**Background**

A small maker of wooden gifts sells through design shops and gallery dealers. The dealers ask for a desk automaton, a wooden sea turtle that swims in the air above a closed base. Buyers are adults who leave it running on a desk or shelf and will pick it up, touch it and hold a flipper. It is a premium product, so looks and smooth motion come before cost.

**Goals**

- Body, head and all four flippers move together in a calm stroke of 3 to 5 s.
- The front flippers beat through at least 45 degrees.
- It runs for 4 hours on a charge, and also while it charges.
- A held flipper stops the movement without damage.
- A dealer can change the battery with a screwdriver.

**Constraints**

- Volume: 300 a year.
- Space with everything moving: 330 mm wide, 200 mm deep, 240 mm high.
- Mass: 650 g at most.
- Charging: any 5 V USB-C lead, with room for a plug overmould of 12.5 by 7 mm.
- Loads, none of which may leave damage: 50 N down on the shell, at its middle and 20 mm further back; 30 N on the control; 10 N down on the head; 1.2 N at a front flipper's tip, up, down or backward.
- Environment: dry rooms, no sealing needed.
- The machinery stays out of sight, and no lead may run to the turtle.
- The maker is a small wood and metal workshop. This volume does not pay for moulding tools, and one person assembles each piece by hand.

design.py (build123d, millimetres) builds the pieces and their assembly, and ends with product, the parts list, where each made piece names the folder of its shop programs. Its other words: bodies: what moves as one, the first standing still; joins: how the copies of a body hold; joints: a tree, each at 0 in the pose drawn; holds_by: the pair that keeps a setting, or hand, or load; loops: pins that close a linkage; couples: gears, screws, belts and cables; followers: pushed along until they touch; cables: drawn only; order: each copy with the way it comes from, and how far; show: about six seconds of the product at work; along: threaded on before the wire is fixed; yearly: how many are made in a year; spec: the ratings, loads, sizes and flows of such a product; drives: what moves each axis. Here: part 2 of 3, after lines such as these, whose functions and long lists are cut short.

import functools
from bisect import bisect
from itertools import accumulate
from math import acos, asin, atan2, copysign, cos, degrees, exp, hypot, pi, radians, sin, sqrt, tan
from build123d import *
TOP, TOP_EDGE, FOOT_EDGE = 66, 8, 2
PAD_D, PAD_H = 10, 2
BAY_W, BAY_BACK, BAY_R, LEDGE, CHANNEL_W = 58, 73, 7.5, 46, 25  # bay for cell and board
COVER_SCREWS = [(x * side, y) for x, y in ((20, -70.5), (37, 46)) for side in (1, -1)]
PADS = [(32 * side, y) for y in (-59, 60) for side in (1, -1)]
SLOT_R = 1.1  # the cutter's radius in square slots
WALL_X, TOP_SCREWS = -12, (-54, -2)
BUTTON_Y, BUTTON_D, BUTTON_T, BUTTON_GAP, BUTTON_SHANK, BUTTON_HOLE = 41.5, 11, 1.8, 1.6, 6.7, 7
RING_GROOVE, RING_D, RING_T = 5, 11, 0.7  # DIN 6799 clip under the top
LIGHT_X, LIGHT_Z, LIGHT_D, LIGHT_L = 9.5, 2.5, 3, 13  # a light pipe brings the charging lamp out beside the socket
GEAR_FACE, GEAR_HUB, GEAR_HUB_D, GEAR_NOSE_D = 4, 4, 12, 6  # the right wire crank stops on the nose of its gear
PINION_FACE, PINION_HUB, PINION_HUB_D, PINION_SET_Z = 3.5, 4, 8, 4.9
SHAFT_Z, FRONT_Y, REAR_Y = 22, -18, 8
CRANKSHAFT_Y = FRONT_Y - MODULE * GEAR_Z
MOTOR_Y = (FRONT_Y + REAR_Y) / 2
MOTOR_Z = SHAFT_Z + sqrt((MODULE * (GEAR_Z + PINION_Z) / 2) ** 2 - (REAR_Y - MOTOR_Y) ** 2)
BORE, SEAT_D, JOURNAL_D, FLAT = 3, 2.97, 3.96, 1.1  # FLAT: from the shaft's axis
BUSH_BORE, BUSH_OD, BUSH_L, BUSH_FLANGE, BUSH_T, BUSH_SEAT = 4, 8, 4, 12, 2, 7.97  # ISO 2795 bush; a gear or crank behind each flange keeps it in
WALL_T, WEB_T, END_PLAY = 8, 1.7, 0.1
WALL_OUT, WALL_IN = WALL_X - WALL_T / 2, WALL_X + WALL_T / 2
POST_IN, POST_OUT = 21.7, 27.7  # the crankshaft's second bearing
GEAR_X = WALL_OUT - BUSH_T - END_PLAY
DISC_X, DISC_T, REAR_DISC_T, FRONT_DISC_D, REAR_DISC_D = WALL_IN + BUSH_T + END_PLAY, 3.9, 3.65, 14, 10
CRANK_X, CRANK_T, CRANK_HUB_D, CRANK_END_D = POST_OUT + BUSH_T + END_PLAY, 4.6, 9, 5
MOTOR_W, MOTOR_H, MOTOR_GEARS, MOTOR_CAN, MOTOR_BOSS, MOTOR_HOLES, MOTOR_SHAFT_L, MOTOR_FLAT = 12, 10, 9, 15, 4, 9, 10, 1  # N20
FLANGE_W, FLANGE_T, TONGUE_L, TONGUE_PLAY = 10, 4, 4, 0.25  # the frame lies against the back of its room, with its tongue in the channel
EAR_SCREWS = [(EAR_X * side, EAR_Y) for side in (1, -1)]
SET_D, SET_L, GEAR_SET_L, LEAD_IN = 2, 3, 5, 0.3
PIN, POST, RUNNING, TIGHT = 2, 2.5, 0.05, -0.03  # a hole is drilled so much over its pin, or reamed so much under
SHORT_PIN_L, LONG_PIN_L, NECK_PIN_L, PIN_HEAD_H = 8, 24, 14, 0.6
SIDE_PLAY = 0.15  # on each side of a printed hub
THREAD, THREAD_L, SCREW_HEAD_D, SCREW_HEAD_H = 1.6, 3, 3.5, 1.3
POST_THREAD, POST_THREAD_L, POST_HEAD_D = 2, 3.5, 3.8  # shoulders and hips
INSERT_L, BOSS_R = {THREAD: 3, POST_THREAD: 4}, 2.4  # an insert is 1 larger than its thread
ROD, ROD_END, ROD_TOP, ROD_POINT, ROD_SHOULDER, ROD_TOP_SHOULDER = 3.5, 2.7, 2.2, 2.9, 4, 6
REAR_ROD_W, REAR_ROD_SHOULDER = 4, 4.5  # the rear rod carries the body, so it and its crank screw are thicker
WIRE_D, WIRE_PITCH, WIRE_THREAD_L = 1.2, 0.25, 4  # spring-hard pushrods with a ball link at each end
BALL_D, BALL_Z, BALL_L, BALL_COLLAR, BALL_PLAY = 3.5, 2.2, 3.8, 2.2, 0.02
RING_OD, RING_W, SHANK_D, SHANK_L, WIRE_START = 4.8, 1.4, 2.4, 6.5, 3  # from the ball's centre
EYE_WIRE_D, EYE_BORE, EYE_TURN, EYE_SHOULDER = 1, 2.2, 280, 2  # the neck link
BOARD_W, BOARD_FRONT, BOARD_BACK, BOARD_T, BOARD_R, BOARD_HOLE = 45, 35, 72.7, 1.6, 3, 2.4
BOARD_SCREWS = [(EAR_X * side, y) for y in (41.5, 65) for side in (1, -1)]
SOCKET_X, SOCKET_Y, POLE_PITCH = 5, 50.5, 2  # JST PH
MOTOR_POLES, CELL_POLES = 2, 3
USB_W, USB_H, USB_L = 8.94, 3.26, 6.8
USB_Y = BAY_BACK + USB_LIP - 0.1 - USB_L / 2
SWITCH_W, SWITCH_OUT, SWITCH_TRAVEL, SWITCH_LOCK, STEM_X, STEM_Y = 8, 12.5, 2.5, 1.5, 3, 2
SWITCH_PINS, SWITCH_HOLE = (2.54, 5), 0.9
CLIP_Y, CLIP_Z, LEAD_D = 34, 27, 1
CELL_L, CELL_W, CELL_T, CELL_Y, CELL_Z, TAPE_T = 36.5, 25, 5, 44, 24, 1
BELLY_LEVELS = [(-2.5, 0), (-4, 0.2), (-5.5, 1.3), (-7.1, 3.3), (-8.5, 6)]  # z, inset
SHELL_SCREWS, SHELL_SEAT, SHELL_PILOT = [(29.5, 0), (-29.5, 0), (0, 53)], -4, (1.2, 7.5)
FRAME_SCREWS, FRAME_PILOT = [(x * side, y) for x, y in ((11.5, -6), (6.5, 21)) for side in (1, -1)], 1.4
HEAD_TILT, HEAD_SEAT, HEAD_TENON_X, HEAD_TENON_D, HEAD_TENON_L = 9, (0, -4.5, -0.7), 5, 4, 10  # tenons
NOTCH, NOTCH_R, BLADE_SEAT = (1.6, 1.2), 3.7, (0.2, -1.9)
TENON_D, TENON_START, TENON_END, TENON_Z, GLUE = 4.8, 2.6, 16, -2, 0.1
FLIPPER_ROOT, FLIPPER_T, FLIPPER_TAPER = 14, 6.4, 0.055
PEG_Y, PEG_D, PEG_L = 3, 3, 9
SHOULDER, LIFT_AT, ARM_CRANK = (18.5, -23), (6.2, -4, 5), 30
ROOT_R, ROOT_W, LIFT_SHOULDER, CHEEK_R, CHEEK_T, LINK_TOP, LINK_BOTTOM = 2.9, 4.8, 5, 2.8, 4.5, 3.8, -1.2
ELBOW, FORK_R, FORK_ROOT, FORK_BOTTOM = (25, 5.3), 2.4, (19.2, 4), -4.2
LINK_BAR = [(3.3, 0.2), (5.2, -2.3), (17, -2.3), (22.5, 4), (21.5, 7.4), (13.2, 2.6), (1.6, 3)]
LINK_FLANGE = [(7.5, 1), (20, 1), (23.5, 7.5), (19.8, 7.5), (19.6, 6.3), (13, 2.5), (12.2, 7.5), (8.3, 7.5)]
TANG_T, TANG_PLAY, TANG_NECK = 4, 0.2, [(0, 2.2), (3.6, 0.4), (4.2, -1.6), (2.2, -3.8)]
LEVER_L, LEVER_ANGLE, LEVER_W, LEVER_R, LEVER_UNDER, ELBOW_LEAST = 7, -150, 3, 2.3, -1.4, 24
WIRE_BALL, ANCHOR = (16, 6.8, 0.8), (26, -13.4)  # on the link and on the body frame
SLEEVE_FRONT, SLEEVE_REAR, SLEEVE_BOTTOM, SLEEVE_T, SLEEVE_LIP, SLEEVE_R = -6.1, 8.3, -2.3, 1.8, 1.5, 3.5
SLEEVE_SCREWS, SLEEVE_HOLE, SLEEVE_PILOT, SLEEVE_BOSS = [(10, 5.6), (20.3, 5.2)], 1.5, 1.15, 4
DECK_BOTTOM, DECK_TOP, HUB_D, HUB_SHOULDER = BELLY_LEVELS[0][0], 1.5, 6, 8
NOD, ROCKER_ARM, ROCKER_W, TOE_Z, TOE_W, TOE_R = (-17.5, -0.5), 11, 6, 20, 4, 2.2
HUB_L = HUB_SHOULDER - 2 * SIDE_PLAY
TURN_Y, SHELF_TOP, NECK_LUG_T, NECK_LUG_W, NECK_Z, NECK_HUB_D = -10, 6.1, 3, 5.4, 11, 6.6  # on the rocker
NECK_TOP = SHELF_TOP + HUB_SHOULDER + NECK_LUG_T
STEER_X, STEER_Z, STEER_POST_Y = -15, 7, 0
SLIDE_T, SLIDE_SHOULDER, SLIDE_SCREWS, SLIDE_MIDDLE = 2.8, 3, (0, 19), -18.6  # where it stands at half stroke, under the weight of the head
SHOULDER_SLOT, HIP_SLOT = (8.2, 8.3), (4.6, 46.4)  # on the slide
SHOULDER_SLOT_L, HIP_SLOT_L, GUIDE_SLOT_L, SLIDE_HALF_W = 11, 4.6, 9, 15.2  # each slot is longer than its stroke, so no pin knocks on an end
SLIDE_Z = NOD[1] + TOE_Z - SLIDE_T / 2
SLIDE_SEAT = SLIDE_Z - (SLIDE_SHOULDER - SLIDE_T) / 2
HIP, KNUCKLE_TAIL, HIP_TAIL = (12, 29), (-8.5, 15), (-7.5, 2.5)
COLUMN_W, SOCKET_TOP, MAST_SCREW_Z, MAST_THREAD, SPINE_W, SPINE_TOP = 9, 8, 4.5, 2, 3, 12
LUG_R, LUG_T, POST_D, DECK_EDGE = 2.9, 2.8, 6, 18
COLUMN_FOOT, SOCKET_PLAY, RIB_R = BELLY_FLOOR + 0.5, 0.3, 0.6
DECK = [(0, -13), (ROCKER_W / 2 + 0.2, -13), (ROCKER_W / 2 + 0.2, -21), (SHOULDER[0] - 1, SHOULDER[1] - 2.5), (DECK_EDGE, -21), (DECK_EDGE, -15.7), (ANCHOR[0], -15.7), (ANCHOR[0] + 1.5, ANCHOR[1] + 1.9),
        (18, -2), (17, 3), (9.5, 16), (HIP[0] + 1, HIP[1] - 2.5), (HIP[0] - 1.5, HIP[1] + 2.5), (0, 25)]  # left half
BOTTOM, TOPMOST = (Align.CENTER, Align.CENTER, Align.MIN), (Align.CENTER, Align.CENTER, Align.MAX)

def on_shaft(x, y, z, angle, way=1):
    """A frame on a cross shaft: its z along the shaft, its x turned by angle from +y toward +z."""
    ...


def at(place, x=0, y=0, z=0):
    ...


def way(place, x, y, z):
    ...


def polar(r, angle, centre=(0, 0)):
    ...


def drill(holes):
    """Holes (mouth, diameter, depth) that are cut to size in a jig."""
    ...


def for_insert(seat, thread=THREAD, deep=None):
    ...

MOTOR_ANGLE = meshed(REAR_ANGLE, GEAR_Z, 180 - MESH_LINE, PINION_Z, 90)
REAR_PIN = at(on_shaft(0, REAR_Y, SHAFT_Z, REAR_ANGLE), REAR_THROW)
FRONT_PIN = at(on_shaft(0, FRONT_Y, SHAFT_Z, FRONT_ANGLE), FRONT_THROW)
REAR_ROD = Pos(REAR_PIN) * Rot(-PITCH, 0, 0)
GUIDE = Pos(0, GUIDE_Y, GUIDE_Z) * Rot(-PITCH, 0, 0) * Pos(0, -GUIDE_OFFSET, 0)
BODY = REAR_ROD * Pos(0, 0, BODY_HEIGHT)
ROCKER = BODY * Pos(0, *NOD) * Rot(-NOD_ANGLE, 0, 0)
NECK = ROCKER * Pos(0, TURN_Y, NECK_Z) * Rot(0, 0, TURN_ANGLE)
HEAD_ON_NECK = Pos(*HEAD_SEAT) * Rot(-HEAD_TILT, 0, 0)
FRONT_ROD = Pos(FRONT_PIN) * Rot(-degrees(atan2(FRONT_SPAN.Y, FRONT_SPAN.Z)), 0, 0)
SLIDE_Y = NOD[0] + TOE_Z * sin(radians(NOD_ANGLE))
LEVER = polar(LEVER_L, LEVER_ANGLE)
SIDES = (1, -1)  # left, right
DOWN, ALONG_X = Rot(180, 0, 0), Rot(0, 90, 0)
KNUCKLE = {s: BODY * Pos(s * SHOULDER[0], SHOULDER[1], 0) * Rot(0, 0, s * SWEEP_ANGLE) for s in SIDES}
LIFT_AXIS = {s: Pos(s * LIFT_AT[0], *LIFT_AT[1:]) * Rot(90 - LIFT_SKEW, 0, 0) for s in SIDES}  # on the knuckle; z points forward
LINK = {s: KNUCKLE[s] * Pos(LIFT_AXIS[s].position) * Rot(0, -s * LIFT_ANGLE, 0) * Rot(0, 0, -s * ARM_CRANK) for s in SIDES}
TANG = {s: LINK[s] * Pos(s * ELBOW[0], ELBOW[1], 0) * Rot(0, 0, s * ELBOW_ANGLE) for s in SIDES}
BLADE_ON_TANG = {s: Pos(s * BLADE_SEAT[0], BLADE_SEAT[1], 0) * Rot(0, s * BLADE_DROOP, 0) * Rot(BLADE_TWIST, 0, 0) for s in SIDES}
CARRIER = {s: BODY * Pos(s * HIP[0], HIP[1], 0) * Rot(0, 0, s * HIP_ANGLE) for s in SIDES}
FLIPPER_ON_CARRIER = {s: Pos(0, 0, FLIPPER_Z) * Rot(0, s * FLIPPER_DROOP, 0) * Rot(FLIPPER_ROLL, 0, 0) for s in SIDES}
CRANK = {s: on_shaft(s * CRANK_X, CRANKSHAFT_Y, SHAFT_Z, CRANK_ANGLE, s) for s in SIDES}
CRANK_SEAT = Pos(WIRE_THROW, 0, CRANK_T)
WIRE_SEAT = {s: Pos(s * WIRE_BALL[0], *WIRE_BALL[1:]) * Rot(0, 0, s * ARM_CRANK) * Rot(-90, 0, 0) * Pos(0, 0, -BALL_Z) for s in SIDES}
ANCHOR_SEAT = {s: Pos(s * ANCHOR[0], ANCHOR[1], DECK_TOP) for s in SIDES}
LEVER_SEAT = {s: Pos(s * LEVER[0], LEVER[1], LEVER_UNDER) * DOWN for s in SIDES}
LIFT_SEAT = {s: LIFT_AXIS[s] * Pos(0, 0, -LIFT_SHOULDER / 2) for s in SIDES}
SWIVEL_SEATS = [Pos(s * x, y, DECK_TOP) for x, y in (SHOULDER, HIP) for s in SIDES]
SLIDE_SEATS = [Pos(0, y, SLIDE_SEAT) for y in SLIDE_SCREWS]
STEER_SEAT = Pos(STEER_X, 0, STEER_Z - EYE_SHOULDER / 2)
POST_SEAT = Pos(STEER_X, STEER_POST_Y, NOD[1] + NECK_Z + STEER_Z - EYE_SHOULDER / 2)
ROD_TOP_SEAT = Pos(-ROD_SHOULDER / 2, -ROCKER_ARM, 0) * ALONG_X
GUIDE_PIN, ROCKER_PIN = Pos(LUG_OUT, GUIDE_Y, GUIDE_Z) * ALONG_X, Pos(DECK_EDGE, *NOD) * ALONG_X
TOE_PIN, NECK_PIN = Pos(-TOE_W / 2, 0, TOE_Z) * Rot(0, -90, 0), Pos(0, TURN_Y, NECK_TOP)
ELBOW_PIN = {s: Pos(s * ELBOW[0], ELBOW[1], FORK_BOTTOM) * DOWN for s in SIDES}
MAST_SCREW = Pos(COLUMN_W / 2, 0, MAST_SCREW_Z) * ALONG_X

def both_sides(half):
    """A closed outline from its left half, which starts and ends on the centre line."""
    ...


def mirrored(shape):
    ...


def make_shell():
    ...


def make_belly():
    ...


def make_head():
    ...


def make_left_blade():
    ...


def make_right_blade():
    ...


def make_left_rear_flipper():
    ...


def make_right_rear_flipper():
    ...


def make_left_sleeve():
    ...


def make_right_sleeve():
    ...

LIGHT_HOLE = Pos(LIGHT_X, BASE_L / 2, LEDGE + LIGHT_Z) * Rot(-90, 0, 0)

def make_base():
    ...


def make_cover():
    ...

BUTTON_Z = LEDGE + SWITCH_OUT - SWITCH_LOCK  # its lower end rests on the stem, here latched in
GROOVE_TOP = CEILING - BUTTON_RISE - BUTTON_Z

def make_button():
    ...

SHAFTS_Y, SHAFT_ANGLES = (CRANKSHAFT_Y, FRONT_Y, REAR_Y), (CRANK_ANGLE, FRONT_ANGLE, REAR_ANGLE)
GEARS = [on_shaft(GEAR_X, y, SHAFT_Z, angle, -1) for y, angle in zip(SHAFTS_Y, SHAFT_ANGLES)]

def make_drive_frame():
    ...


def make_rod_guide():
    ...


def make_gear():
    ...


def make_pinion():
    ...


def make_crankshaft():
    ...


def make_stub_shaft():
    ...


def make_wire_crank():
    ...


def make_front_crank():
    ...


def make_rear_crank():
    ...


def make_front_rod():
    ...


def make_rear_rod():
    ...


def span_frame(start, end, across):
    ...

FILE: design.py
def link_frames(seats, twist):
    """The two ball links of a pushrod: the first lies square on its ball, the second is screwed on turned by twist."""
    first, second = (at(seat, z=BALL_Z) for seat in seats)
    start = span_frame(first, second, way(seats[0], 0, 0, 1))
    return start, start * Pos(0, 0, (second - first).length) * Rot(0, 0, twist) * DOWN


# The seats at the two ends of each pushrod, and its links; a link tilts 27 degrees each way
WIRE_SEATS = {s: (CRANK[s] * CRANK_SEAT, LINK[s] * WIRE_SEAT[s]) for s in SIDES}
ELBOW_SEATS = {s: (BODY * ANCHOR_SEAT[s], TANG[s] * LEVER_SEAT[s]) for s in SIDES}
WIRE_ENDS, ELBOW_ENDS = ({s: link_frames(seats[s], twist) for s in SIDES} for seats, twist in ((WIRE_SEATS, 90), (ELBOW_SEATS, 0)))
DRIVE_WIRE_L, ELBOW_ROD_L = (round((ends[1][1].position - ends[1][0].position).length - 2 * WIRE_START, 1) for ends in (WIRE_ENDS, ELBOW_ENDS))


def pushrod(long):
    with BuildPart() as rod:
        Cylinder(WIRE_D / 2, long, align=BOTTOM)
    return rod.part


def make_drive_wire():
    return pushrod(DRIVE_WIRE_L)


def make_elbow_rod():
    return pushrod(ELBOW_ROD_L)


EYE_R = (EYE_BORE + EYE_WIRE_D) / 2
STEER_ENDS = at(BODY * POST_SEAT, z=EYE_SHOULDER / 2), at(NECK * STEER_SEAT, z=EYE_SHOULDER / 2)
STEER_L = (STEER_ENDS[1] - STEER_ENDS[0]).length


def eye_arc(centre, start, heading):
    """An eye that curls from start, along heading, round centre."""
    turns = [radians(EYE_TURN * k / 2) for k in range(3)]
    return Edge.make_three_point_arc(*[centre + (start - centre) * cos(t) + heading * (start - centre).length * sin(t) for t in turns])


def neck_link_path():
    foot, top, up = Vector(-EYE_R, 0, 0), Vector(-EYE_R, 0, STEER_L), Vector(0, 0, 1)
    return [eye_arc(Vector(0, 0, 0), foot, -up).reversed(), Edge.make_line(foot, top), eye_arc(Vector(0, 0, STEER_L), top, up)]


def make_neck_link():
    path = neck_link_path()
    with BuildPart() as wire:
        with BuildSketch(Plane(path[0].position_at(0), z_dir=path[0].tangent_at(0))):
            Circle(EYE_WIRE_D / 2)
        sweep(path=Wire(path))
    return wire.part


# ---- Printed levers in the body


def lever_outline(a, ra, b, rb):
    """Two circles and the tangents between them."""
    line, lean = atan2(b[1] - a[1], b[0] - a[0]), acos((ra - rb) / hypot(b[0] - a[0], b[1] - a[1]))
    on = lambda c, r, t: (c[0] + r * cos(line + t), c[1] + r * sin(line + t), 0)
    return Face(Wire([Edge.make_line(on(a, ra, -lean), on(b, rb, -lean)), Edge.make_three_point_arc(on(b, rb, -lean), on(b, rb, 0), on(b, rb, lean)),
                      Edge.make_line(on(b, rb, lean), on(a, ra, lean)), Edge.make_three_point_arc(on(a, ra, lean), on(a, ra, pi), on(a, ra, -lean))]))


def peg(d, long):
    """A tenon with a lead-in at its end."""
    with BuildSketch(Plane.XZ) as half:
        Polygon((0, 0), (d / 2, 0), (d / 2, long - 2 * LEAD_IN), (d / 2 - LEAD_IN, long), (0, long), align=None)
    return Solid.revolve(half.sketch.face(), 360, Axis.Z)


DECK_T = DECK_TOP - DECK_BOTTOM
FRAME_HOLES = [(ROCKER_PIN, PIN + TIGHT, LONG_PIN_L + 1), (MAST_SCREW, MAST_THREAD + 0.2, COLUMN_W / 2),
               *[for_insert(seat, POST_THREAD, DECK_T) for seat in SWIVEL_SEATS], *[for_insert(seat) for seat in (*ANCHOR_SEAT.values(), POST_SEAT, *SLIDE_SEATS)],
               *[(Pos(x, y, DECK_BOTTOM) * DOWN, FRAME_PILOT, DECK_T) for x, y in FRAME_SCREWS]]


def make_body_frame():
    socket = REAR_ROD_W + SOCKET_PLAY / 2, REAR_ROD_W + SOCKET_PLAY  # the screw draws the rod against the left wall
    with BuildPart() as frame:
        with BuildSketch(Plane.XY.offset(DECK_BOTTOM)):
            Polygon(*both_sides(DECK), align=None)
            for spots, r in (((SHOULDER, HIP), HUB_D / 2 + 0.2), ((ANCHOR,), BOSS_R)):
                with Locations(*[(s * x, y) for x, y in spots for s in SIDES]):
                    Circle(r)
        extrude(amount=DECK_T)
        for s in SIDES:  # lugs for the rocker's pin
            with BuildSketch(Plane.YZ.offset(s * (ROCKER_W / 2 + 0.2))):
                with Locations(NOD):
                    Circle(LUG_R)
            extrude(amount=s * LUG_T)
        with Locations((0, 0, COLUMN_FOOT)):
            Box(COLUMN_W, COLUMN_W, SLIDE_SEAT - COLUMN_FOOT, align=BOTTOM)
        with Locations((0, SLIDE_SCREWS[1], DECK_TOP)):
            Cylinder(POST_D / 2, SLIDE_SEAT - DECK_TOP, align=BOTTOM)
            Box(SPINE_W, SLIDE_SCREWS[1], SPINE_TOP - DECK_TOP, align=(Align.CENTER, Align.MAX, Align.MIN))
        with Locations(POST_SEAT):
            Cylinder(BOSS_R, POST_SEAT.position.Z - DECK_TOP, align=TOPMOST)
        with Locations(((REAR_ROD_W - socket[0]) / 2, 0, SOCKET_TOP)):
            Box(*socket, SOCKET_TOP - COLUMN_FOOT, align=TOPMOST, mode=Mode.SUBTRACT)
        chamfer(frame.faces().filter_by(Axis.Z).group_by(Axis.Z)[0].sort_by(SortBy.AREA)[-1].inner_wires()[0].edges(), 2 * LEAD_IN)
        with Locations(*[(0, s * (REAR_ROD_W / 2 + RIB_R - 0.02), COLUMN_FOOT + 1) for s in SIDES]):  # crush ribs take up the rod's play
            Cone(RIB_R / 2, RIB_R, 1, align=BOTTOM)
            with Locations((0, 0, 1)):
                Cylinder(RIB_R, SOCKET_TOP - COLUMN_FOOT - 1.5, align=BOTTOM)
        drill(FRAME_HOLES)
    return frame.part


ROCKER_HOLES = [(Pos(ROCKER_W / 2, 0, 0) * ALONG_X, PIN + RUNNING, ROCKER_W), (TOE_PIN, PIN + TIGHT, TOE_W), (NECK_PIN, POST + TIGHT, NECK_PIN_L),
                (ROD_TOP_SEAT * Pos(0, 0, ROD_TOP_SHOULDER - 0.2), PIN + RUNNING, ROD_TOP_SHOULDER - ROD_SHOULDER), for_insert(ROD_TOP_SEAT * Pos(0, 0, -INSERT_L[THREAD]) * DOWN)]


def make_rocker():
    shelf, back, front = SHELF_TOP - NECK_LUG_T, TURN_Y + NECK_HUB_D / 2 + 0.7, -ROCKER_ARM - BOSS_R
    with BuildPart() as rocker:
        with BuildSketch(Plane.YZ):
            Circle(LUG_R)
            Polygon((-LUG_R, 0), (LUG_R, 0), (TOE_R, NECK_TOP), (back, NECK_TOP), (back, shelf), align=None)
        extrude(amount=ROCKER_W / 2, both=True)
        for z in (shelf, NECK_TOP - NECK_LUG_T):  # the fork that carries the head
            with BuildSketch(Plane.XY.offset(z)):
                with Locations((0, (TURN_Y + back) / 2 + 0.5)):
                    Rectangle(NECK_LUG_W, back - TURN_Y + 1)
                with Locations((0, TURN_Y)):
                    Circle(NECK_LUG_W / 2)
            extrude(amount=NECK_LUG_T)
        with BuildSketch(Plane.YZ):  # the toe, whose pin moves the slide
            add(lever_outline((0, NECK_TOP - 1), TOE_R, (0, TOE_Z), TOE_R))
        extrude(amount=TOE_W / 2, both=True)
        for s, thick in ((1, ROD_TOP_SHOULDER - ROD_SHOULDER - 0.2), (-1, INSERT_L[THREAD])):  # fork for the front rod
            with BuildSketch(Plane.YZ.offset(s * ROD_SHOULDER / 2)):
                Polygon((front, 0), (-ROCKER_ARM + 1.5, -1.8), (-4.5, 2.5), (-4.5, SHELF_TOP), (TURN_Y, SHELF_TOP), align=None)
                with Locations((-ROCKER_ARM, 0)):
                    Circle(BOSS_R)
            extrude(amount=s * thick)
        drill(ROCKER_HOLES)
    return rocker.part


NECK_HUB_TOP = SHELF_TOP - NECK_Z + HUB_SHOULDER - SIDE_PLAY
NECK_HOLES = [(Pos(0, 0, NECK_HUB_TOP), POST + RUNNING, HUB_L), for_insert(STEER_SEAT)]


def make_neck_carrier():
    seat, tenon = STEER_SEAT.position.Z, peg(HEAD_TENON_D, HEAD_TENON_L)
    with BuildPart() as carrier:
        with Locations((0, 0, NECK_HUB_TOP)):
            Cylinder(NECK_HUB_D / 2, HUB_L, align=TOPMOST)
        chamfer(carrier.edges().filter_by(GeomType.CIRCLE), LEAD_IN)
        with Locations(HEAD_ON_NECK):
            Box(2 * HEAD_TENON_X + HEAD_TENON_D + 2, 2.2, 6.4, align=(Align.CENTER, Align.MIN, Align.CENTER))
        with Locations(*[HEAD_ON_NECK * Pos(s * HEAD_TENON_X, 0, 0) * Rot(90, 0, 0) for s in SIDES]):
            add(tenon)
        with BuildSketch(Plane.XZ.offset(-1.5)):
            Polygon((-2, -1), (-2, 2), (-6, 2), (STEER_X + 1, seat - 1), (STEER_X, seat - 1), (STEER_X, seat - 3.5), (-8, -1), align=None)
        extrude(amount=4.2)
        with Locations(STEER_SEAT):
            Cylinder(BOSS_R, INSERT_L[THREAD] + 0.5, align=TOPMOST)
        drill(NECK_HOLES)
    return carrier.part


HUB_TOP, TAIL_TOP, TAIL_PIN_Z = DECK_TOP + HUB_SHOULDER - SIDE_PLAY, SLIDE_Z - 0.5, SLIDE_Z + SLIDE_T + 0.2 - SHORT_PIN_L


def swivel_holes(tail):
    return [(Pos(0, 0, HUB_TOP), POST + RUNNING, HUB_L), (Pos(*tail, TAIL_TOP), PIN + TIGHT, TAIL_TOP - TAIL_PIN_Z)]


def swivel(tail):
    """A hub for an upright shoulder screw, with a tail whose pin stands in a slot of the slide."""
    with BuildPart() as hub:
        with Locations((0, 0, HUB_TOP)):
            Cylinder(HUB_D / 2, HUB_L, align=TOPMOST)
        with BuildSketch(Plane.XY.offset(HUB_TOP)):
            add(lever_outline((0, 0), HUB_D / 2 - 0.3, tail, BOSS_R - 0.2))
        extrude(amount=-4.5)
        with Locations((*tail, TAIL_TOP)):
            Cylinder(BOSS_R, TAIL_TOP - HUB_TOP + 4.5, align=TOPMOST)
    return hub.part


KNUCKLE_HOLES = [*swivel_holes(KNUCKLE_TAIL), for_insert(LIFT_SEAT[1], POST_THREAD, CHEEK_T)]


@functools.cache
def make_left_knuckle():
    with BuildPart() as knuckle:
        with BuildSketch(Plane(LIFT_SEAT[1])):  # the cheek behind the arm
            add(lever_outline((0, 0), CHEEK_R, (-LIFT_AT[0] + 1, 2), 2.2))
        extrude(amount=-CHEEK_T)
        fillet(knuckle.faces().sort_by(Axis(LIFT_SEAT[1]))[0].edges(), 1.2)
        with Locations((0, 0, HUB_TOP - HUB_L + 0.3)):  # it clears the deck
            Cylinder(HUB_D / 2 + 1, DECK_T, align=TOPMOST, mode=Mode.SUBTRACT)
        add(swivel(KNUCKLE_TAIL))
        drill(KNUCKLE_HOLES)
    return knuckle.part


def make_right_knuckle():
    return mirrored(make_left_knuckle())


@functools.cache
def make_left_rear_carrier():
    tenon = peg(PEG_D, PEG_L)
    with BuildPart() as carrier:
        add(swivel(HIP_TAIL))
        with BuildSketch(Plane.XZ):
            Polygon((1.5, DECK_TOP + 0.4), (9, DECK_TOP + 0.4), (1.5, 7.5), align=None)
        extrude(amount=1.5, both=True)
        with BuildSketch(Plane(FLIPPER_ON_CARRIER[1])):
            Polygon((4.6, -2), (FLIPPER_ROOT - 3, -2), (FLIPPER_ROOT - 1.5, -5), (FLIPPER_ROOT, -5), (FLIPPER_ROOT, 5), (FLIPPER_ROOT - 1.5, 5), (FLIPPER_ROOT - 3, 2), (4.6, 2), align=None)
        extrude(amount=1.7, both=True)
        with Locations(*[FLIPPER_ON_CARRIER[1] * Pos(FLIPPER_ROOT, s * PEG_Y, 0) * Rot(0, 90, 0) for s in SIDES]):
            add(tenon)
        drill(swivel_holes(HIP_TAIL))
    return carrier.part


def make_right_rear_carrier():
    return mirrored(make_left_rear_carrier())


# Slots of the slide, as middle, length over all and direction; its origin is the middle of the toe's window
SLOT_W = PIN + RUNNING
CROSS_SLOTS = [((s * x, y), long, 0) for (x, y), long in ((SHOULDER_SLOT, SHOULDER_SLOT_L), (HIP_SLOT, HIP_SLOT_L)) for s in SIDES] + [((SHORT_PIN_L / 2, 0), SHORT_PIN_L - 0.6, 0)]
GUIDE_SLOTS = [((0, y - SLIDE_MIDDLE), GUIDE_SLOT_L, 90) for y in SLIDE_SCREWS]
SLIDE_OUTLINE = [(0, -5.2), (9, -5.2), (SLIDE_HALF_W, 5.2), (SLIDE_HALF_W, 11.4), (7, 13), (4, 18), (4, 39), (9, 43), (9, 49.5), (0, 49.5)]
WINDOW_X, WINDOW_W, WINDOW_L = -0.4, 6, 6


def slide_outline():
    with BuildSketch() as outline:
        Polygon(*SLIDE_OUTLINE[1:-1], *[(-x, y) for x, y in SLIDE_OUTLINE[-2:0:-1]], align=None)
        fillet(outline.vertices(), 2)
    return outline.sketch


def make_slide():
    with BuildPart() as slide:
        with BuildSketch():
            add(slide_outline())
            with Locations((WINDOW_X, 0)):
                RectangleRounded(WINDOW_W, WINDOW_L, SLOT_R, mode=Mode.SUBTRACT)
            for middle, long, angle in CROSS_SLOTS + GUIDE_SLOTS:
                with Locations(middle):
                    SlotOverall(long, SLOT_W, angle, mode=Mode.SUBTRACT)
        extrude(amount=SLIDE_T)
    return slide.part


FORWARD = way(LINK[1].inverse() * KNUCKLE[1] * LIFT_AXIS[1], 0, 0, 1)
ROOT = Plane((0, 0, 0), x_dir=Vector(0, 0, 1).cross(FORWARD), z_dir=FORWARD)  # square to the lift axis
LINK_HOLES = [(Location(ROOT.offset(ROOT_W / 2)), POST + RUNNING, ROOT_W), (ELBOW_PIN[1], PIN + TIGHT, LINK_TOP - FORK_BOTTOM), for_insert(WIRE_SEAT[1]),
              *[(Pos(x, y, LINK_TOP), SLEEVE_PILOT, SLEEVE_BOSS) for x, y in SLEEVE_SCREWS]]


@functools.cache
def make_left_arm_link():
    gap = TANG_T / 2 + TANG_PLAY
    with BuildPart() as link:
        with BuildSketch(ROOT):
            with BuildLine():
                CenterArc((0, 0), ROOT_R, 110, 160)
                Polyline((0, -ROOT_R), (3.6, LINK_BOTTOM), (3.6, LINK_TOP), (2, LINK_TOP), polar(ROOT_R, 110))
            make_face()
        extrude(amount=ROOT_W / 2, both=True)
        with BuildSketch(Plane.XY.offset(LINK_TOP)):  # the bar
            Polygon(*LINK_BAR, align=None)
        extrude(amount=LINK_BOTTOM - LINK_TOP)
        with BuildSketch(Plane.XY.offset(LINK_TOP)):  # the flange under the sleeve
            Polygon(*LINK_FLANGE, align=None)
        extrude(amount=gap - LINK_TOP)
        with BuildSketch(Plane.XY.offset(LINK_TOP)):  # the elbow's fork
            add(lever_outline(FORK_ROOT, 1, ELBOW, FORK_R))
        extrude(amount=FORK_BOTTOM - LINK_TOP)
        with Locations(WIRE_SEAT[1]):
            Cylinder(BOSS_R - 0.1, INSERT_L[THREAD] + 1, align=TOPMOST)
        with Locations((*SLEEVE_SCREWS[0], LINK_TOP)):
            Cylinder(1.6, SLEEVE_BOSS, align=TOPMOST)
        with BuildSketch():  # room for the tang, and for its lever with the blade at its straightest
            inmost = polar(LEVER_L, LEVER_ANGLE + ELBOW_LEAST, ELBOW)
            add(lever_outline(ELBOW, LEVER_W / 2 + 0.4, inmost, LEVER_W / 2 + 0.4))
            for centre, r in ((ELBOW, FORK_R), (inmost, LEVER_R)):
                with Locations(centre):
                    Circle(r + 0.4)
        extrude(amount=gap, both=True, mode=Mode.SUBTRACT)
        split(bisect_by=Plane.XY.offset(LINK_TOP), keep=Keep.BOTTOM)
        drill(LINK_HOLES)
    return link.part


def make_right_arm_link():
    return mirrored(make_left_arm_link())


TANG_HOLES = [(Pos(0, 0, -TANG_T / 2) * DOWN, PIN + RUNNING, TANG_T), for_insert(LEVER_SEAT[1])]

@functools.cache
def make_left_tang():
    tenon = peg(TENON_D, TENON_END - TENON_START)
    with BuildPart() as collar:  # fills the blade's notch; in the blade's frame
        with Locations((*NOTCH, TENON_Z + 0.5)):
            Cylinder(NOTCH_R - GLUE / 2, TENON_D + 1.2)
        with Locations((TENON_START, 0.6, 0)):
            Box(5, TENON_D + 1.2, 10, align=(Align.MIN, Align.CENTER, Align.CENTER), mode=Mode.INTERSECT)
        with Locations(Location((TENON_START, 0, TENON_Z), (0, 90, 0))):
            add(tenon)
    with BuildPart() as tang:
        Cylinder(FORK_R, TANG_T)
        chamfer(tang.edges().filter_by(GeomType.CIRCLE), LEAD_IN)
        with BuildSketch():
            Polygon((0, -FORK_R), *TANG_NECK[::-1], align=None)
        extrude(amount=TANG_T / 2, both=True)
        with BuildSketch(Plane.XY.offset(LEVER_UNDER)):
            add(lever_outline((0, 0), LEVER_W / 2, LEVER, LEVER_W / 2))
            Polygon((0, 0), LEVER, TANG_NECK[-1], align=None)
            with Locations(LEVER):
                Circle(LEVER_R)
        extrude(amount=TANG_T / 2 - LEVER_UNDER)
        add(collar.part.moved(BLADE_ON_TANG[1]))
        with Locations((0, 0, -TANG_T / 2)):  # room for the fork's lower prong
            Cylinder(FORK_R + 0.4, TANG_T, align=TOPMOST, mode=Mode.SUBTRACT)
        drill(TANG_HOLES)
    return tang.part


def make_right_tang():
    return mirrored(make_left_tang())


def make_board():
    with BuildPart() as board:
        with BuildSketch():
            with Locations((0, (BOARD_FRONT + BOARD_BACK) / 2)):
                RectangleRounded(BOARD_W, BOARD_BACK - BOARD_FRONT, BOARD_R)
            with Locations(*BOARD_SCREWS):
                Circle(BOARD_HOLE / 2, mode=Mode.SUBTRACT)
            with Locations((0, BUTTON_Y)):
                with GridLocations(*SWITCH_PINS, 3, 2):
                    Circle(SWITCH_HOLE / 2, mode=Mode.SUBTRACT)
        extrude(amount=BOARD_T)
    return board.part


# ---- Bought parts


def cross_recess(z, size):
    with BuildPart() as recess:
        with Locations((0, 0, z)):
            Box(size, size / 4, size)
            Box(size / 4, size, size)
        with Locations((0, 0, z - size / 2)):
            Cone(size / 5, size * 0.8, size, align=BOTTOM, mode=Mode.INTERSECT)
    return recess.part


def shoulder_screw(long, d=PIN, thread=THREAD, thread_l=THREAD_L, head=SCREW_HEAD_D):
    """The shoulder seats on z = 0 and stands up to the head; the thread points down."""
    recess = cross_recess(long + SCREW_HEAD_H, head * 0.55)
    with BuildPart() as screw:
        with Locations((0, 0, long)):
            Cylinder(head / 2, SCREW_HEAD_H, align=BOTTOM)
        fillet(screw.edges().group_by(Axis.Z)[-1], 0.5)
        Cylinder(d / 2, long, align=BOTTOM)
        Cylinder(thread / 2, thread_l, align=TOPMOST)
        chamfer(screw.edges().group_by(Axis.Z)[0], 0.2)
        add(recess, mode=Mode.SUBTRACT)
    return screw.part


def pan_screw(d, long, head, high):
    recess = cross_recess(high, head * 0.5)
    with BuildPart() as screw:
        Cylinder(head / 2, high, align=BOTTOM)
        fillet(screw.edges().group_by(Axis.Z)[-1], high * 0.55)
        Cylinder(d / 2, long, align=TOPMOST)
        chamfer(screw.edges().group_by(Axis.Z)[0], d / 8)
        add(recess, mode=Mode.SUBTRACT)
    return screw.part


def make_link_screw():
    with BuildPart() as screw:
        Cylinder(1.25, 0.9, align=BOTTOM)
        fillet(screw.edges().group_by(Axis.Z)[-1], 0.3)
        Cylinder(THREAD / 2, 6, align=TOPMOST)
        chamfer(screw.edges().group_by(Axis.Z)[0], 0.2)
        with Locations((0, 0, 0.9)):
            Box(3, 0.4, 0.9, mode=Mode.SUBTRACT)
    return screw.part


def make_link_ball():
    with BuildPart() as ball:
        Cylinder(BALL_COLLAR / 2, BALL_L, align=BOTTOM)
        with Locations((0, 0, BALL_Z)):
            Sphere(BALL_D / 2)
        Hole(THREAD / 2)
    return ball.part


def make_ball_link():
    """The ring lies round the origin, square to x; the shank points along z."""
    with BuildPart() as link:
        Cylinder(RING_OD / 2, RING_W, rotation=(0, 90, 0))
        with Locations((0, 0, BALL_D / 2 + 0.2)):
            Cone(RING_W / 2, SHANK_D / 2, 1, align=BOTTOM)
        with Locations((0, 0, SHANK_L)):
            Cylinder(SHANK_D / 2, SHANK_L - BALL_D / 2 - 1.2, align=TOPMOST)
            Cylinder(WIRE_D / 2, WIRE_THREAD_L, align=TOPMOST, mode=Mode.SUBTRACT)
        Sphere((BALL_D + BALL_PLAY) / 2, rotation=(0, 90, 0), mode=Mode.SUBTRACT)
    return link.part


def heat_set_insert(thread):
    with BuildPart() as insert:
        Cylinder((thread + 1) / 2, INSERT_L[thread], align=TOPMOST)
        Hole(thread / 2)
    return insert.part


def make_light_pipe():
    with BuildPart() as pipe:
        Cylinder(LIGHT_D / 2, LIGHT_L, align=TOPMOST)
        split(bisect_by=Plane((0, 0, LIGHT_D / 2 - LIGHT_L), z_dir=(0, 1, 1)))  # the slant turns the light
    return pipe.part


def make_button_clip():
    with BuildPart() as clip:
        with BuildSketch():
            Circle(RING_D / 2)
            Circle(RING_GROOVE / 2, mode=Mode.SUBTRACT)
            Polygon((-2.05, 0), (2.05, 0), (2.05, 3), (2.3, RING_D / 2), (-2.3, RING_D / 2), (-2.05, 3), align=None, mode=Mode.SUBTRACT)
        extrude(amount=RING_T)
    return clip.part


def countersunk_screw(d, long):
    recess = cross_recess(0, d)
    with BuildPart() as screw:
        with BuildSketch(Plane.XZ):
            Polygon((0, 0), (0, -long), (0.1, -long), (d / 2, 1.2 * d - long), (d / 2, -d / 2), (d, 0), align=None)
        revolve(axis=Axis.Z)
        add(recess, mode=Mode.SUBTRACT)
    return screw.part


def grub_screw(long):
    with BuildPart() as screw:
        Cylinder(SET_D / 2, long, align=TOPMOST)
        chamfer(screw.edges().group_by(Axis.Z)[0], 0.24)
        with BuildSketch():
            RegularPolygon(0.45, 6, major_radius=False)
        extrude(amount=-1.2, mode=Mode.SUBTRACT)
    return screw.part


def dowel(d, long):
    with BuildPart() as pin:
        Cylinder(d / 2, long, align=BOTTOM)
        chamfer(pin.edges().filter_by(GeomType.CIRCLE), d / 10)
    return pin.part


def headed_pin(d, long):
    with BuildPart() as pin:
        Cylinder(d * 0.75, PIN_HEAD_H, align=BOTTOM)
        fillet(pin.edges().group_by(Axis.Z)[-1], 0.3)
        Cylinder(d / 2, long, align=TOPMOST)
        chamfer(pin.edges().group_by(Axis.Z)[0], LEAD_IN)
    return pin.part


def make_bush():
    with BuildPart() as bush:
        Cylinder(BUSH_FLANGE / 2, BUSH_T, align=BOTTOM)
        Cylinder(BUSH_OD / 2, BUSH_L - BUSH_T, align=TOPMOST)
        Hole(BUSH_BORE / 2)
        rims = bush.edges().filter_by(GeomType.CIRCLE).group_by(Axis.Z)
        chamfer(rims[0] + rims[-1], 0.2)
    return bush.part


def make_pad():
    with BuildPart() as pad:
        Cone(PAD_D / 2 - 0.8, PAD_D / 2, PAD_H, align=TOPMOST)
    return pad.part


def make_motor():
    end = -MOTOR_GEARS - MOTOR_CAN
    with BuildPart() as motor:
        Box(MOTOR_W, MOTOR_H, 1.5, align=TOPMOST)
        with Locations((0, 0, 1 - MOTOR_GEARS)):
            Box(MOTOR_W, MOTOR_H, 1, align=TOPMOST)
        with Locations(*[(s * (MOTOR_W / 2 - 1.1), s * (1.1 - MOTOR_H / 2), -0.5) for s in SIDES]):
            Cylinder(1, MOTOR_GEARS - 1, align=TOPMOST)  # posts between the plates
        with Locations((-1.8, -1.8, 0.8 - MOTOR_GEARS)):
            Cylinder(2.9, 3.2, align=BOTTOM)  # a middle gear
        Cylinder(MOTOR_BOSS / 2, 0.8, align=BOTTOM)
        Cylinder(BORE / 2 + 0.03, 4, mode=Mode.SUBTRACT)
        with GridLocations(MOTOR_HOLES, 0, 2, 1):
            Cylinder(THREAD / 2, 4, mode=Mode.SUBTRACT)
        with BuildSketch(Plane.XY.offset(-MOTOR_GEARS)):
            Circle(MOTOR_W / 2)
            Rectangle(MOTOR_W + 1, MOTOR_H, mode=Mode.INTERSECT)
        extrude(amount=-MOTOR_CAN)
        with Locations((0, 0, end)):
            Cylinder(2.5, 1, align=TOPMOST)
        with Locations((-4, 0, end), (4, 0, end)):
            Box(0.4, 1.8, 3, align=TOPMOST)  # terminals
    return motor.part


def make_motor_shaft():
    with BuildPart() as shaft:
        with Locations((0, 0, -4.5)):
            Cylinder(SEAT_D / 2, MOTOR_SHAFT_L + 4.5, align=BOTTOM)
        chamfer(shaft.edges().group_by(Axis.Z)[-1], LEAD_IN)
        with Locations((-MOTOR_FLAT, 0, 1)):
            Box(BORE, BORE, MOTOR_SHAFT_L, align=(Align.MAX, Align.CENTER, Align.MIN), mode=Mode.SUBTRACT)
        with BuildSketch(Plane.XY.offset(-4.5)):
            Circle(3.3)
            with PolarLocations(3.5, 22):
                Rectangle(0.9, 0.5)  # teeth of the last gear
        extrude(amount=2.8)
    return shaft.part


def make_switch():
    with BuildPart() as body:
        Box(SWITCH_W, SWITCH_W, SWITCH_W, align=BOTTOM)
        chamfer(body.edges().group_by(Axis.Z)[-1], 0.3)
        with Locations((0, 0, SWITCH_W)):
            Box(STEM_X + 0.2, STEM_Y + 0.2, 3, mode=Mode.SUBTRACT)
        with Locations((0, 0, SWITCH_W - 0.7)):
            Box(STEM_X + 1.2, STEM_Y + 1.2, SWITCH_TRAVEL + 1.1, align=TOPMOST, mode=Mode.SUBTRACT)
        with GridLocations(*SWITCH_PINS, 3, 2):
            with Locations((0, 0, -1.25)):
                Box(0.6, 0.3, 4.5)
    return body.part


def make_switch_stem():
    with BuildPart() as stem:
        with Locations((0, 0, SWITCH_W - 1.75)):
            Box(STEM_X + 1, STEM_Y + 1, 1, align=BOTTOM)
            Box(STEM_X, STEM_Y, SWITCH_OUT - SWITCH_W + 1.75, align=BOTTOM)
        chamfer(stem.edges().group_by(Axis.Z)[-1], 0.3)
    return stem.part


def make_usb_socket():
    with BuildPart() as socket:
        with BuildSketch(Plane.XZ.offset(USB_L / 2)):
            with Locations((0, USB_H / 2)):
                RectangleRounded(USB_W, USB_H, 1.3)
        extrude(amount=-USB_L)
        with BuildSketch(Plane.XZ.offset(-USB_L / 2)):
            with Locations((0, USB_H / 2)):
                SlotOverall(8.34, 2.56)  # USB-C mouth and tongue
                Rectangle(6.7, 0.7, mode=Mode.SUBTRACT)
        extrude(amount=6.2, mode=Mode.SUBTRACT)
    return socket.part


def lead_socket(poles):
    with BuildPart() as socket:
        Box(POLE_PITCH * poles + 1.9, 4.5, 6, align=BOTTOM)
        with Locations((0, 0, 1.5)):
            Box(POLE_PITCH * poles + 0.9, 3.5, 6, align=BOTTOM, mode=Mode.SUBTRACT)
        with Locations((0, 2, 1.5)):
            Box(1.2, 1, 6, align=BOTTOM, mode=Mode.SUBTRACT)  # keyway
    return socket.part


def lead_plug(poles):
    with BuildPart() as plug:
        with Locations((0, 0, 1.5)):
            Box(POLE_PITCH * poles + 0.94, 3.5, 4.5, align=BOTTOM)
        with Locations((0, 1.9, 1.5)):
            Box(1, 0.6, 4.5, align=BOTTOM)  # key
        with Locations((0, 0, 6)):
            Box(POLE_PITCH * poles + 1.8, 4.5, 2.3, align=BOTTOM)
    return plug.part


def make_cell():
    with BuildPart() as cell:
        Box(CELL_W, CELL_L, CELL_T, align=BOTTOM)
        fillet(cell.edges().filter_by(Axis.Y), 1.5)
    return cell.part


def make_tape():
    with BuildPart() as tape:
        Box(20, 28, TAPE_T, align=TOPMOST)
    return tape.part


def make_lead_clip():
    with BuildPart() as clip:
        Box(10, 10, 1.2, align=BOTTOM)
        with Locations(Location((0, 0, 3), (90, 0, 0))):
            Cylinder(2.4, 4)
            Cylinder(1.5, 4, mode=Mode.SUBTRACT)
        with Locations((0, 0, 5)):
            Box(0.8, 4, 2, mode=Mode.SUBTRACT)
    return clip.part


if __name__ == "__main__":
    shafts = [on_shaft(0, y, SHAFT_Z, a) for y, a in zip(SHAFTS_Y, SHAFT_ANGLES)]
    discs = [shaft * Pos(0, 0, DISC_X) for shaft in shafts[1:]]
    pinion = on_shaft(GEAR_X, MOTOR_Y, MOTOR_Z, MOTOR_ANGLE, -1)
    motor = on_shaft(WALL_OUT + WEB_T, MOTOR_Y, MOTOR_Z, 90, -1)
    set_screws = [(pinion, PINION_SET_Z, MOTOR_FLAT), *[(d, REAR_DISC_T / 2, FLAT) for d in discs], *[(c, CRANK_T / 2, FLAT) for c in CRANK.values()]]
    bushes = [*[on_shaft(WALL_OUT, y, SHAFT_Z, 0, -1) for y in SHAFTS_Y], *[on_shaft(WALL_IN, y, SHAFT_Z, 0) for y in SHAFTS_Y[1:]], on_shaft(POST_OUT, CRANKSHAFT_Y, SHAFT_Z, 0)]
    # On the cranks, the arms, the body frame and the tangs
    ball_seats, ball_links = ([pair[s][end] for pair in pairs for end in (0, 1) for s in SIDES] for pairs in ((WIRE_SEATS, ELBOW_SEATS), (WIRE_ENDS, ELBOW_ENDS)))
    eye_seats, slide_seats = [BODY * POST_SEAT, NECK * STEER_SEAT], [BODY * seat for seat in SLIDE_SEATS]
    post_seats = [*[BODY * seat for seat in SWIVEL_SEATS], *[KNUCKLE[s] * LIFT_SEAT[s] for s in SIDES]]
    tail_pins = [place[s] * Pos(s * tail[0], tail[1], TAIL_PIN_Z) for place, tail in ((KNUCKLE, KNUCKLE_TAIL), (CARRIER, HIP_TAIL)) for s in SIDES]
    belly_seats = [*[(x, y, BELLY_LEVELS[-1][0]) for x, y in FRAME_SCREWS], *[(x, y, SHELL_SEAT) for x, y in SHELL_SCREWS]]
    motor_socket, cell_socket = [Pos(s * SOCKET_X, SOCKET_Y, LEDGE - BOARD_T) * DOWN for s in SIDES]
    cell = Pos(TAPE_T - BAY_W / 2, CELL_Y, CELL_Z) * ALONG_X
    clip = Pos(BAY_W / 2, CLIP_Y, CLIP_Z) * Rot(0, -90, 0)

    gear, stub_shaft, wire_crank, drive_wire, elbow_rod = make_gear(), make_stub_shaft(), make_wire_crank(), make_drive_wire(), make_elbow_rod()
    bush, pad, set_screw, gear_screw = make_bush(), make_pad(), grub_screw(SET_L), grub_screw(GEAR_SET_L)
    ball_link, link_ball, link_screw = make_ball_link(), make_link_ball(), make_link_screw()
    small_insert, large_insert = heat_set_insert(THREAD), heat_set_insert(POST_THREAD)
    eye_screw, rod_screw, slide_screw = shoulder_screw(EYE_SHOULDER), shoulder_screw(ROD_SHOULDER), shoulder_screw(SLIDE_SHOULDER)
    lift_screw, swivel_screw = (shoulder_screw(long, POST, POST_THREAD, POST_THREAD_L, POST_HEAD_D) for long in (LIFT_SHOULDER, HUB_SHOULDER))
    top_screw, cover_screw = countersunk_screw(2, 12), countersunk_screw(2.5, 12)
    motor_screw, board_screw, belly_screw, sleeve_screw = pan_screw(THREAD, 3, 3.2, 1.3), pan_screw(2.2, 9.5, 4.2, 1.8), pan_screw(1.7, 10, 3.2, 1.2), pan_screw(1.4, 5, 2.2, 0.7)
    tail_pin, short_pin, long_pin = dowel(PIN, SHORT_PIN_L), headed_pin(PIN, SHORT_PIN_L), headed_pin(PIN, LONG_PIN_L)

    assembly = Compound(children=[
        Location() * make_base(),  # Base-1
        Pos(0, 0, PAD_H) * make_cover(),  # Cover-1
        *[Pos(x, y, PAD_H) * pad for x, y in PADS],  # Pad
        *[Pos(x, y, PAD_H + 0.1) * DOWN * cover_screw for x, y in COVER_SCREWS],  # Cover screw
        *[Pos(WALL_X, y, TOP - 0.1) * top_screw for y in TOP_SCREWS],  # Top screw
        *[Pos(x, y, LEDGE - FLANGE_T) * DOWN * board_screw for x, y in EAR_SCREWS],  # Ear screw
        Location() * make_drive_frame(),  # Drive frame-1
        *[place * bush for place in bushes],  # Bush
        motor * make_motor(),  # Gearmotor-1
        on_shaft(WALL_OUT + WEB_T, MOTOR_Y, MOTOR_Z, MOTOR_ANGLE, -1) * make_motor_shaft(),  # Gearmotor shaft-1
        *[motor * Pos(s * MOTOR_HOLES / 2, 0, WEB_T) * motor_screw for s in SIDES],  # Motor screw
        pinion * make_pinion(),  # Pinion-1
        *[place * gear for place in GEARS],  # Gear
        shafts[0] * make_crankshaft(),  # Crankshaft-1
        *[place * stub_shaft for place in shafts[1:]],  # Stub shaft
        discs[0] * make_front_crank(),  # Front crank-1
        discs[1] * make_rear_crank(),  # Rear crank-1
        *[CRANK[s] * wire_crank for s in SIDES],  # Wire crank
        *[place * Pos(-flat - SET_L, 0, z) * Rot(0, -90, 0) * set_screw for place, z, flat in set_screws],  # Set screw
        *[place * Pos(-FLAT - GEAR_SET_L, 0, GEAR_FACE + GEAR_HUB / 2) * Rot(0, -90, 0) * gear_screw for place in GEARS],  # Gear screw
        Pos(FRONT_PIN) * Pos(-ROD_SHOULDER / 2, 0, 0) * ALONG_X * rod_screw,  # Rod screw-1
        Pos(REAR_PIN) * Pos(-REAR_ROD_SHOULDER / 2, 0, 0) * ALONG_X * shoulder_screw(REAR_ROD_SHOULDER, POST, POST_THREAD, POST_THREAD_L, POST_HEAD_D),  # Crank screw-1
        GUIDE * make_rod_guide(),  # Rod guide-1
        GUIDE_PIN * long_pin,  # Guide pin-1
        Pos(0, 0, LEDGE - BOARD_T) * make_board(),  # Board-1
        *[Pos(x, y, LEDGE - BOARD_T) * DOWN * board_screw for x, y in BOARD_SCREWS],  # Board screw
        Pos(0, BUTTON_Y, LEDGE) * make_switch(),  # Switch-1
        Pos(0, BUTTON_Y, LEDGE - SWITCH_LOCK) * make_switch_stem(),  # Switch stem-1
        Pos(0, BUTTON_Y, BUTTON_Z) * make_button(),  # Button-1
        Pos(0, BUTTON_Y, BUTTON_Z + GROOVE_TOP - RING_T) * make_button_clip(),  # Button clip-1
        Pos(0, USB_Y, LEDGE) * make_usb_socket(),  # USB socket-1
        LIGHT_HOLE * make_light_pipe(),  # Light pipe-1
        motor_socket * lead_socket(MOTOR_POLES),  # Lead socket-1
        motor_socket * lead_plug(MOTOR_POLES),  # Lead plug-1
        cell_socket * lead_socket(CELL_POLES),  # Cell socket-1
        cell_socket * lead_plug(CELL_POLES),  # Cell plug-1
        cell * make_cell(),  # Cell-1
        cell * make_tape(),  # Foam tape-1
        clip * make_lead_clip(),  # Lead clip-1
        FRONT_ROD * make_front_rod(),  # Front rod-1
        REAR_ROD * make_rear_rod(),  # Rear rod-1
        WIRE_ENDS[1][0] * Pos(0, 0, WIRE_START) * drive_wire,  # Left drive wire-1
        WIRE_ENDS[-1][0] * Pos(0, 0, WIRE_START) * drive_wire,  # Right drive wire-1
        *[place * ball_link for place in ball_links],  # Ball link
        *[place * link_ball for place in ball_seats],  # Link ball
        *[place * Pos(0, 0, BALL_L) * link_screw for place in ball_seats],  # Link screw
        BODY * make_shell(),  # Shell-1
        BODY * make_belly(),  # Belly-1
        BODY * make_body_frame(),  # Body frame-1
        BODY * MAST_SCREW * pan_screw(MAST_THREAD, 6, 4, 1.6),  # Mast screw-1
        *[BODY * Pos(seat) * DOWN * belly_screw for seat in belly_seats],  # Belly screw
        *[place * small_insert for place in (*ball_seats[2:], *eye_seats, *slide_seats, ROCKER * ROD_TOP_SEAT)],  # Small insert
        *[place * large_insert for place in post_seats],  # Large insert
        *[place * tail_pin for place in tail_pins],  # Pin
        ROCKER * make_rocker(),  # Rocker-1
        BODY * ROCKER_PIN * long_pin,  # Rocker pin-1
        ROCKER * TOE_PIN * short_pin,  # Toe pin-1
        ROCKER * ROD_TOP_SEAT * shoulder_screw(ROD_TOP_SHOULDER),  # Rocker screw-1
        BODY * Pos(0, SLIDE_Y, SLIDE_Z) * make_slide(),  # Slide-1
        *[place * slide_screw for place in slide_seats],  # Slide screw
        *[place * swivel_screw for place in post_seats[:4]],  # Swivel screw
        *[place * eye_screw for place in eye_seats],  # Eye screw
        ROCKER * NECK_PIN * headed_pin(POST, NECK_PIN_L),  # Neck pin-1
        NECK * make_neck_carrier(),  # Neck carrier-1
        span_frame(*STEER_ENDS, way(BODY, 1, 0, 0)) * make_neck_link(),  # Neck link-1
        NECK * HEAD_ON_NECK * make_head(),  # Head-1
        KNUCKLE[1] * make_left_knuckle(),  # Left knuckle-1
        KNUCKLE[-1] * make_right_knuckle(),  # Right knuckle-1
        *[place * lift_screw for place in post_seats[4:]],  # Lift screw
        LINK[1] * make_left_arm_link(),  # Left arm link-1
        LINK[-1] * make_right_arm_link(),  # Right arm link-1
        LINK[1] * make_left_sleeve(),  # Left sleeve-1
        LINK[-1] * make_right_sleeve(),  # Right sleeve-1
        *[LINK[s] * Pos(s * x, y, LINK_TOP + SLEEVE_T) * sleeve_screw for s in SIDES for x, y in SLEEVE_SCREWS],  # Sleeve screw
        ELBOW_ENDS[1][0] * Pos(0, 0, WIRE_START) * elbow_rod,  # Left elbow rod-1
        ELBOW_ENDS[-1][0] * Pos(0, 0, WIRE_START) * elbow_rod,  # Right elbow rod-1
        *[LINK[s] * ELBOW_PIN[s] * short_pin for s in SIDES],  # Elbow pin
        TANG[1] * make_left_tang(),  # Left tang-1
        TANG[-1] * make_right_tang(),  # Right tang-1
        TANG[1] * BLADE_ON_TANG[1] * make_left_blade(),  # Left blade-1
        TANG[-1] * BLADE_ON_TANG[-1] * make_right_blade(),  # Right blade-1
        CARRIER[1] * make_left_rear_carrier(),  # Left rear carrier-1
        CARRIER[-1] * make_right_rear_carrier(),  # Right rear carrier-1
        CARRIER[1] * FLIPPER_ON_CARRIER[1] * make_left_rear_flipper(),  # Left rear flipper-1
        CARRIER[-1] * FLIPPER_ON_CARRIER[-1] * make_right_rear_flipper(),  # Right rear flipper-1
    ])


def copies(name, *numbers):
    return [f"{name}-{n}" for n in numbers]


def point(place, x=0, y=0, z=0):
    return [round(v, 4) for v in at(place, x, y, z)]


def axis(place, x, y, z):
    return [round(v, 6) for v in way(place, x, y, z)]


def hinge(name, on, moves, place, about, **more):
    return {"name": name, "type": "hinge", "on": on, "moves": moves, "at": point(place), "axis": axis(place, *about), **more}


def made(folder, material, finish, **more):
    return {"folder": folder, "material": material, "finish": finish, **more}


def threaded(male, d, pitch, top, bottom, x=0):
    return {"male": male, "d": d, "pitch": pitch, "from": [x, 0, top], "to": [x, 0, bottom]}


def shoulder(long, finish="nickel", d=PIN, thread=THREAD, thread_l=THREAD_L):
    return {"bought": f"cross-recessed shoulder screw {d} x {long:g}, M{thread} x {thread_l}, hardened steel", "material": "alloy steel 42CrMo4", "finish": finish, "grams": round((0.035 + 0.006 * long) * d**2, 2),
            "threads": [threaded(True, thread, 0.35 if thread == THREAD else 0.4, 0, -thread_l)]}


def knurled(long, d=PIN, kind="headed hinge pin", where="under the head"):
    return {"bought": f"{kind} {d} x {long}, knurled {where}, stainless", "material": "stainless steel 303", "finish": "steel", "grams": round(0.0065 * d**2 * long, 2)}


def set_thread(z, hub_d):
    return {"male": False, "d": SET_D, "pitch": 0.4, "from": [-hub_d / 2, 0, z], "to": [-BORE / 2, 0, z]}


def spring_wire(folder, long, **more):
    ends = [threaded(True, WIRE_D, WIRE_PITCH, 0, WIRE_THREAD_L), threaded(True, WIRE_D, WIRE_PITCH, long, long - WIRE_THREAD_L)]
    return made(folder, "stainless spring steel 301", "stainless steel", threads=ends, **more)


HANDS = {1: ("left", "Left", 1), -1: ("right", "Right", 2)}
X, Y, Z = (1, 0, 0), (0, 1, 0), (0, 0, 1)
LEFT, RIGHT, UNDER = (1, 0, 0), (-1, 0, 0), (0, 0, -1)
BEECH, WALNUT, BRASS, WHITE = "beech", "walnut", "brass", "white plastic"
GEARMOTOR = "micro metal gear motor N20, 3 V, 30 rpm"
PUSH_SWITCH = "PCB latching push switch 8 x 8, self-locking, 30 V 0.1 A"
BALL_LINK = "micro ball link M1.2 with hollow ball 3.5, bore 1.6"
TERMINAL_X = WALL_OUT + WEB_T + MOTOR_GEARS + MOTOR_CAN + 3
PLUG_Z, CLIP_X, CELL_X, CELL_END = LEDGE - BOARD_T - 8.3, BAY_W / 2 - 3, TAPE_T + (CELL_T - BAY_W) / 2, CELL_Y + CELL_L / 2
FLOOR = Location()


def put(what, place, direction, travel):
    return {"put": [what] if isinstance(what, str) else what, "from": axis(place, *direction), "travel": travel}


def lead(colour, *points):
    return {"d": LEAD_D, "finish": f"{colour} plastic", "through": [["base", list(p), list(d)] for p, d in points]}


def set_screw_step(copy, angle):
    return put(copy, on_shaft(0, 0, 0, angle), (-1, 0, 0), 6)


def link(n):
    return [f"Ball link-{n}", f"Link ball-{n}"]


def ball(n):
    return [f"Link ball-{n}", f"Link screw-{n}"]


def limb_steps(s):
    hand, Hand, n = HANDS[s]
    lift_seat = KNUCKLE[s] * LIFT_SEAT[s]
    return [
        {"group": f"{hand} elbow rod", "steps": [{"put": [f"{Hand} elbow rod-1"]}, put(link(n + 4), ELBOW_ENDS[s][0], UNDER, 6), put(link(n + 6), ELBOW_ENDS[s][1], UNDER, 6)]},
        put(f"@{hand} elbow rod", BODY, Z, 8), put(f"Link screw-{n + 4}", BODY, Z, 8),
        {"group": f"{hand} knuckle", "steps": [{"put": [f"{Hand} knuckle-1"]}, put(f"Large insert-{n + 4}", lift_seat, Z, 6), put(f"Pin-{n}", BODY, Z, 10)]},
        put(f"@{hand} knuckle", BODY, Z, 25), put(f"Swivel screw-{n}", BODY, Z, 15),
        {"group": f"{hand} blade", "steps": [{"put": [f"{Hand} tang-1"]}, put(f"Small insert-{n + 4}", TANG[s], UNDER, 5)]},
        {"group": f"{hand} arm", "steps": [{"put": [f"{Hand} arm link-1"]}, put(f"Small insert-{n}", WIRE_SEATS[s][1], Z, 5), put(f"@{hand} blade", LINK[s], (s, 0, 0), 15),
                                           put(f"Elbow pin-{n}", LINK[s], UNDER, 10), put(f"{Hand} blade-1", TANG[s] * BLADE_ON_TANG[s], (s, 0, 0), 20)]},
        put(f"@{hand} arm", lift_seat, Y, 25), put(f"Lift screw-{n}", lift_seat, Z, 10), put(f"Link screw-{n + 6}", LINK[s], UNDER, 8),
        put(f"{Hand} rear carrier-1", BODY, Z, 20), put(f"Pin-{n + 2}", BODY, Z, 10), put(f"Swivel screw-{n + 2}", BODY, Z, 15), put(f"{Hand} rear flipper-1", CARRIER[s] * FLIPPER_ON_CARRIER[s], (s, 0, 0), 12)]


def wire_steps(s):
    """The wire goes down through its slot and is screwed into the link on the crank; half turns of it level the two flippers."""
    hand, Hand, n = HANDS[s]
    return [
        {"group": f"{hand} wire", "steps": [{"put": [f"{Hand} drive wire-1"]}, put(link(n + 2), WIRE_ENDS[s][1], UNDER, 6)]},
        put(f"@{hand} wire", WIRE_ENDS[s][0], Z, 160), put(f"Link screw-{n + 2}", WIRE_SEATS[s][1], Z, 8),
        put(f"{Hand} sleeve-1", LINK[s], Z, 12), put(copies("Sleeve screw", 2 * n - 1, 2 * n), LINK[s], Z, 6)]


product = {
    "name": "Wooden sea turtle automaton",
    "yearly": 300,
    "pieces": {
        "Base": made("base", BEECH, BEECH),
        "Cover": made("cover", "plywood", BEECH),
        "Shell": made("shell", WALNUT, WALNUT),
        "Belly": made("belly", WALNUT, WALNUT),
        "Head": made("head", BEECH, BEECH),
        **{f"{Hand} {name}": made(f"{hand}_{name.replace(' ', '_')}", material, finish) for hand, Hand, _ in HANDS.values() for name, material, finish in (
            ("blade", BEECH, BEECH), ("rear flipper", BEECH, BEECH), ("sleeve", WALNUT, WALNUT), ("arm link", "PA12", "yellow plastic"), ("knuckle", "PA12", WHITE),
            ("tang", "PA12", "#4a2a1c plastic"), ("rear carrier", "PA12", WHITE))},
        **{f"{Hand} drive wire": spring_wire("drive_wire", DRIVE_WIRE_L, flexible=True) for _, Hand, _ in HANDS.values()},
        **{f"{Hand} elbow rod": spring_wire("elbow_rod", ELBOW_ROD_L) for _, Hand, _ in HANDS.values()},
        "Body frame": made("body_frame", "PA12", "black plastic"),
        "Rocker": made("rocker", "PA12", "black plastic"),
        "Neck carrier": made("neck_carrier", "PA12", "black plastic"),
        "Slide": made("slide", "acetal (POM)", "black plastic"),
        "Neck link": made("neck_link", "stainless steel 304", "stainless steel"),
        "Front rod": made("front_rod", "brass C360", BRASS),
        "Rear rod": made("rear_rod", "brass C360", BRASS),
        "Button": made("button", "brass C360", BRASS),
        "Drive frame": made("drive_frame", "PETG", "black plastic"),
        "Rod guide": made("rod_guide", "acetal (POM)", "black plastic"),
        "Gear": made("gear", "acetal (POM)", WHITE, threads=[set_thread(GEAR_FACE + GEAR_HUB / 2, GEAR_HUB_D)]),
        "Pinion": made("pinion", "brass C360", BRASS, threads=[set_thread(PINION_SET_Z, PINION_HUB_D)]),
        "Crankshaft": made("crankshaft", "stainless steel 303", "stainless steel"),

        "Stub shaft": made("stub_shaft", "stainless steel 303", "stainless steel"),
        "Wire crank": made("wire_crank", "brass C360", BRASS),
        "Front crank": made("front_crank", "brass C360", BRASS),
        "Rear crank": made("rear_crank", "brass C360", BRASS),
        "Board": made("board", "FR4", "green plastic"),
        "Gearmotor": {"bought": GEARMOTOR, "material": "steel", "finish": "steel", "grams": 8.5, "threads": [threaded(False, THREAD, 0.35, 0, -1.5, s * MOTOR_HOLES / 2) for s in SIDES]},
        "Gearmotor shaft": {"bought": GEARMOTOR, "material": "steel", "finish": "steel", "grams": 1.5},
        "Bush": {"bought": "flanged sintered bush 4 x 8 x 4, flange 12 x 2", "material": "sintered bronze", "finish": "bronze", "grams": 1.82},
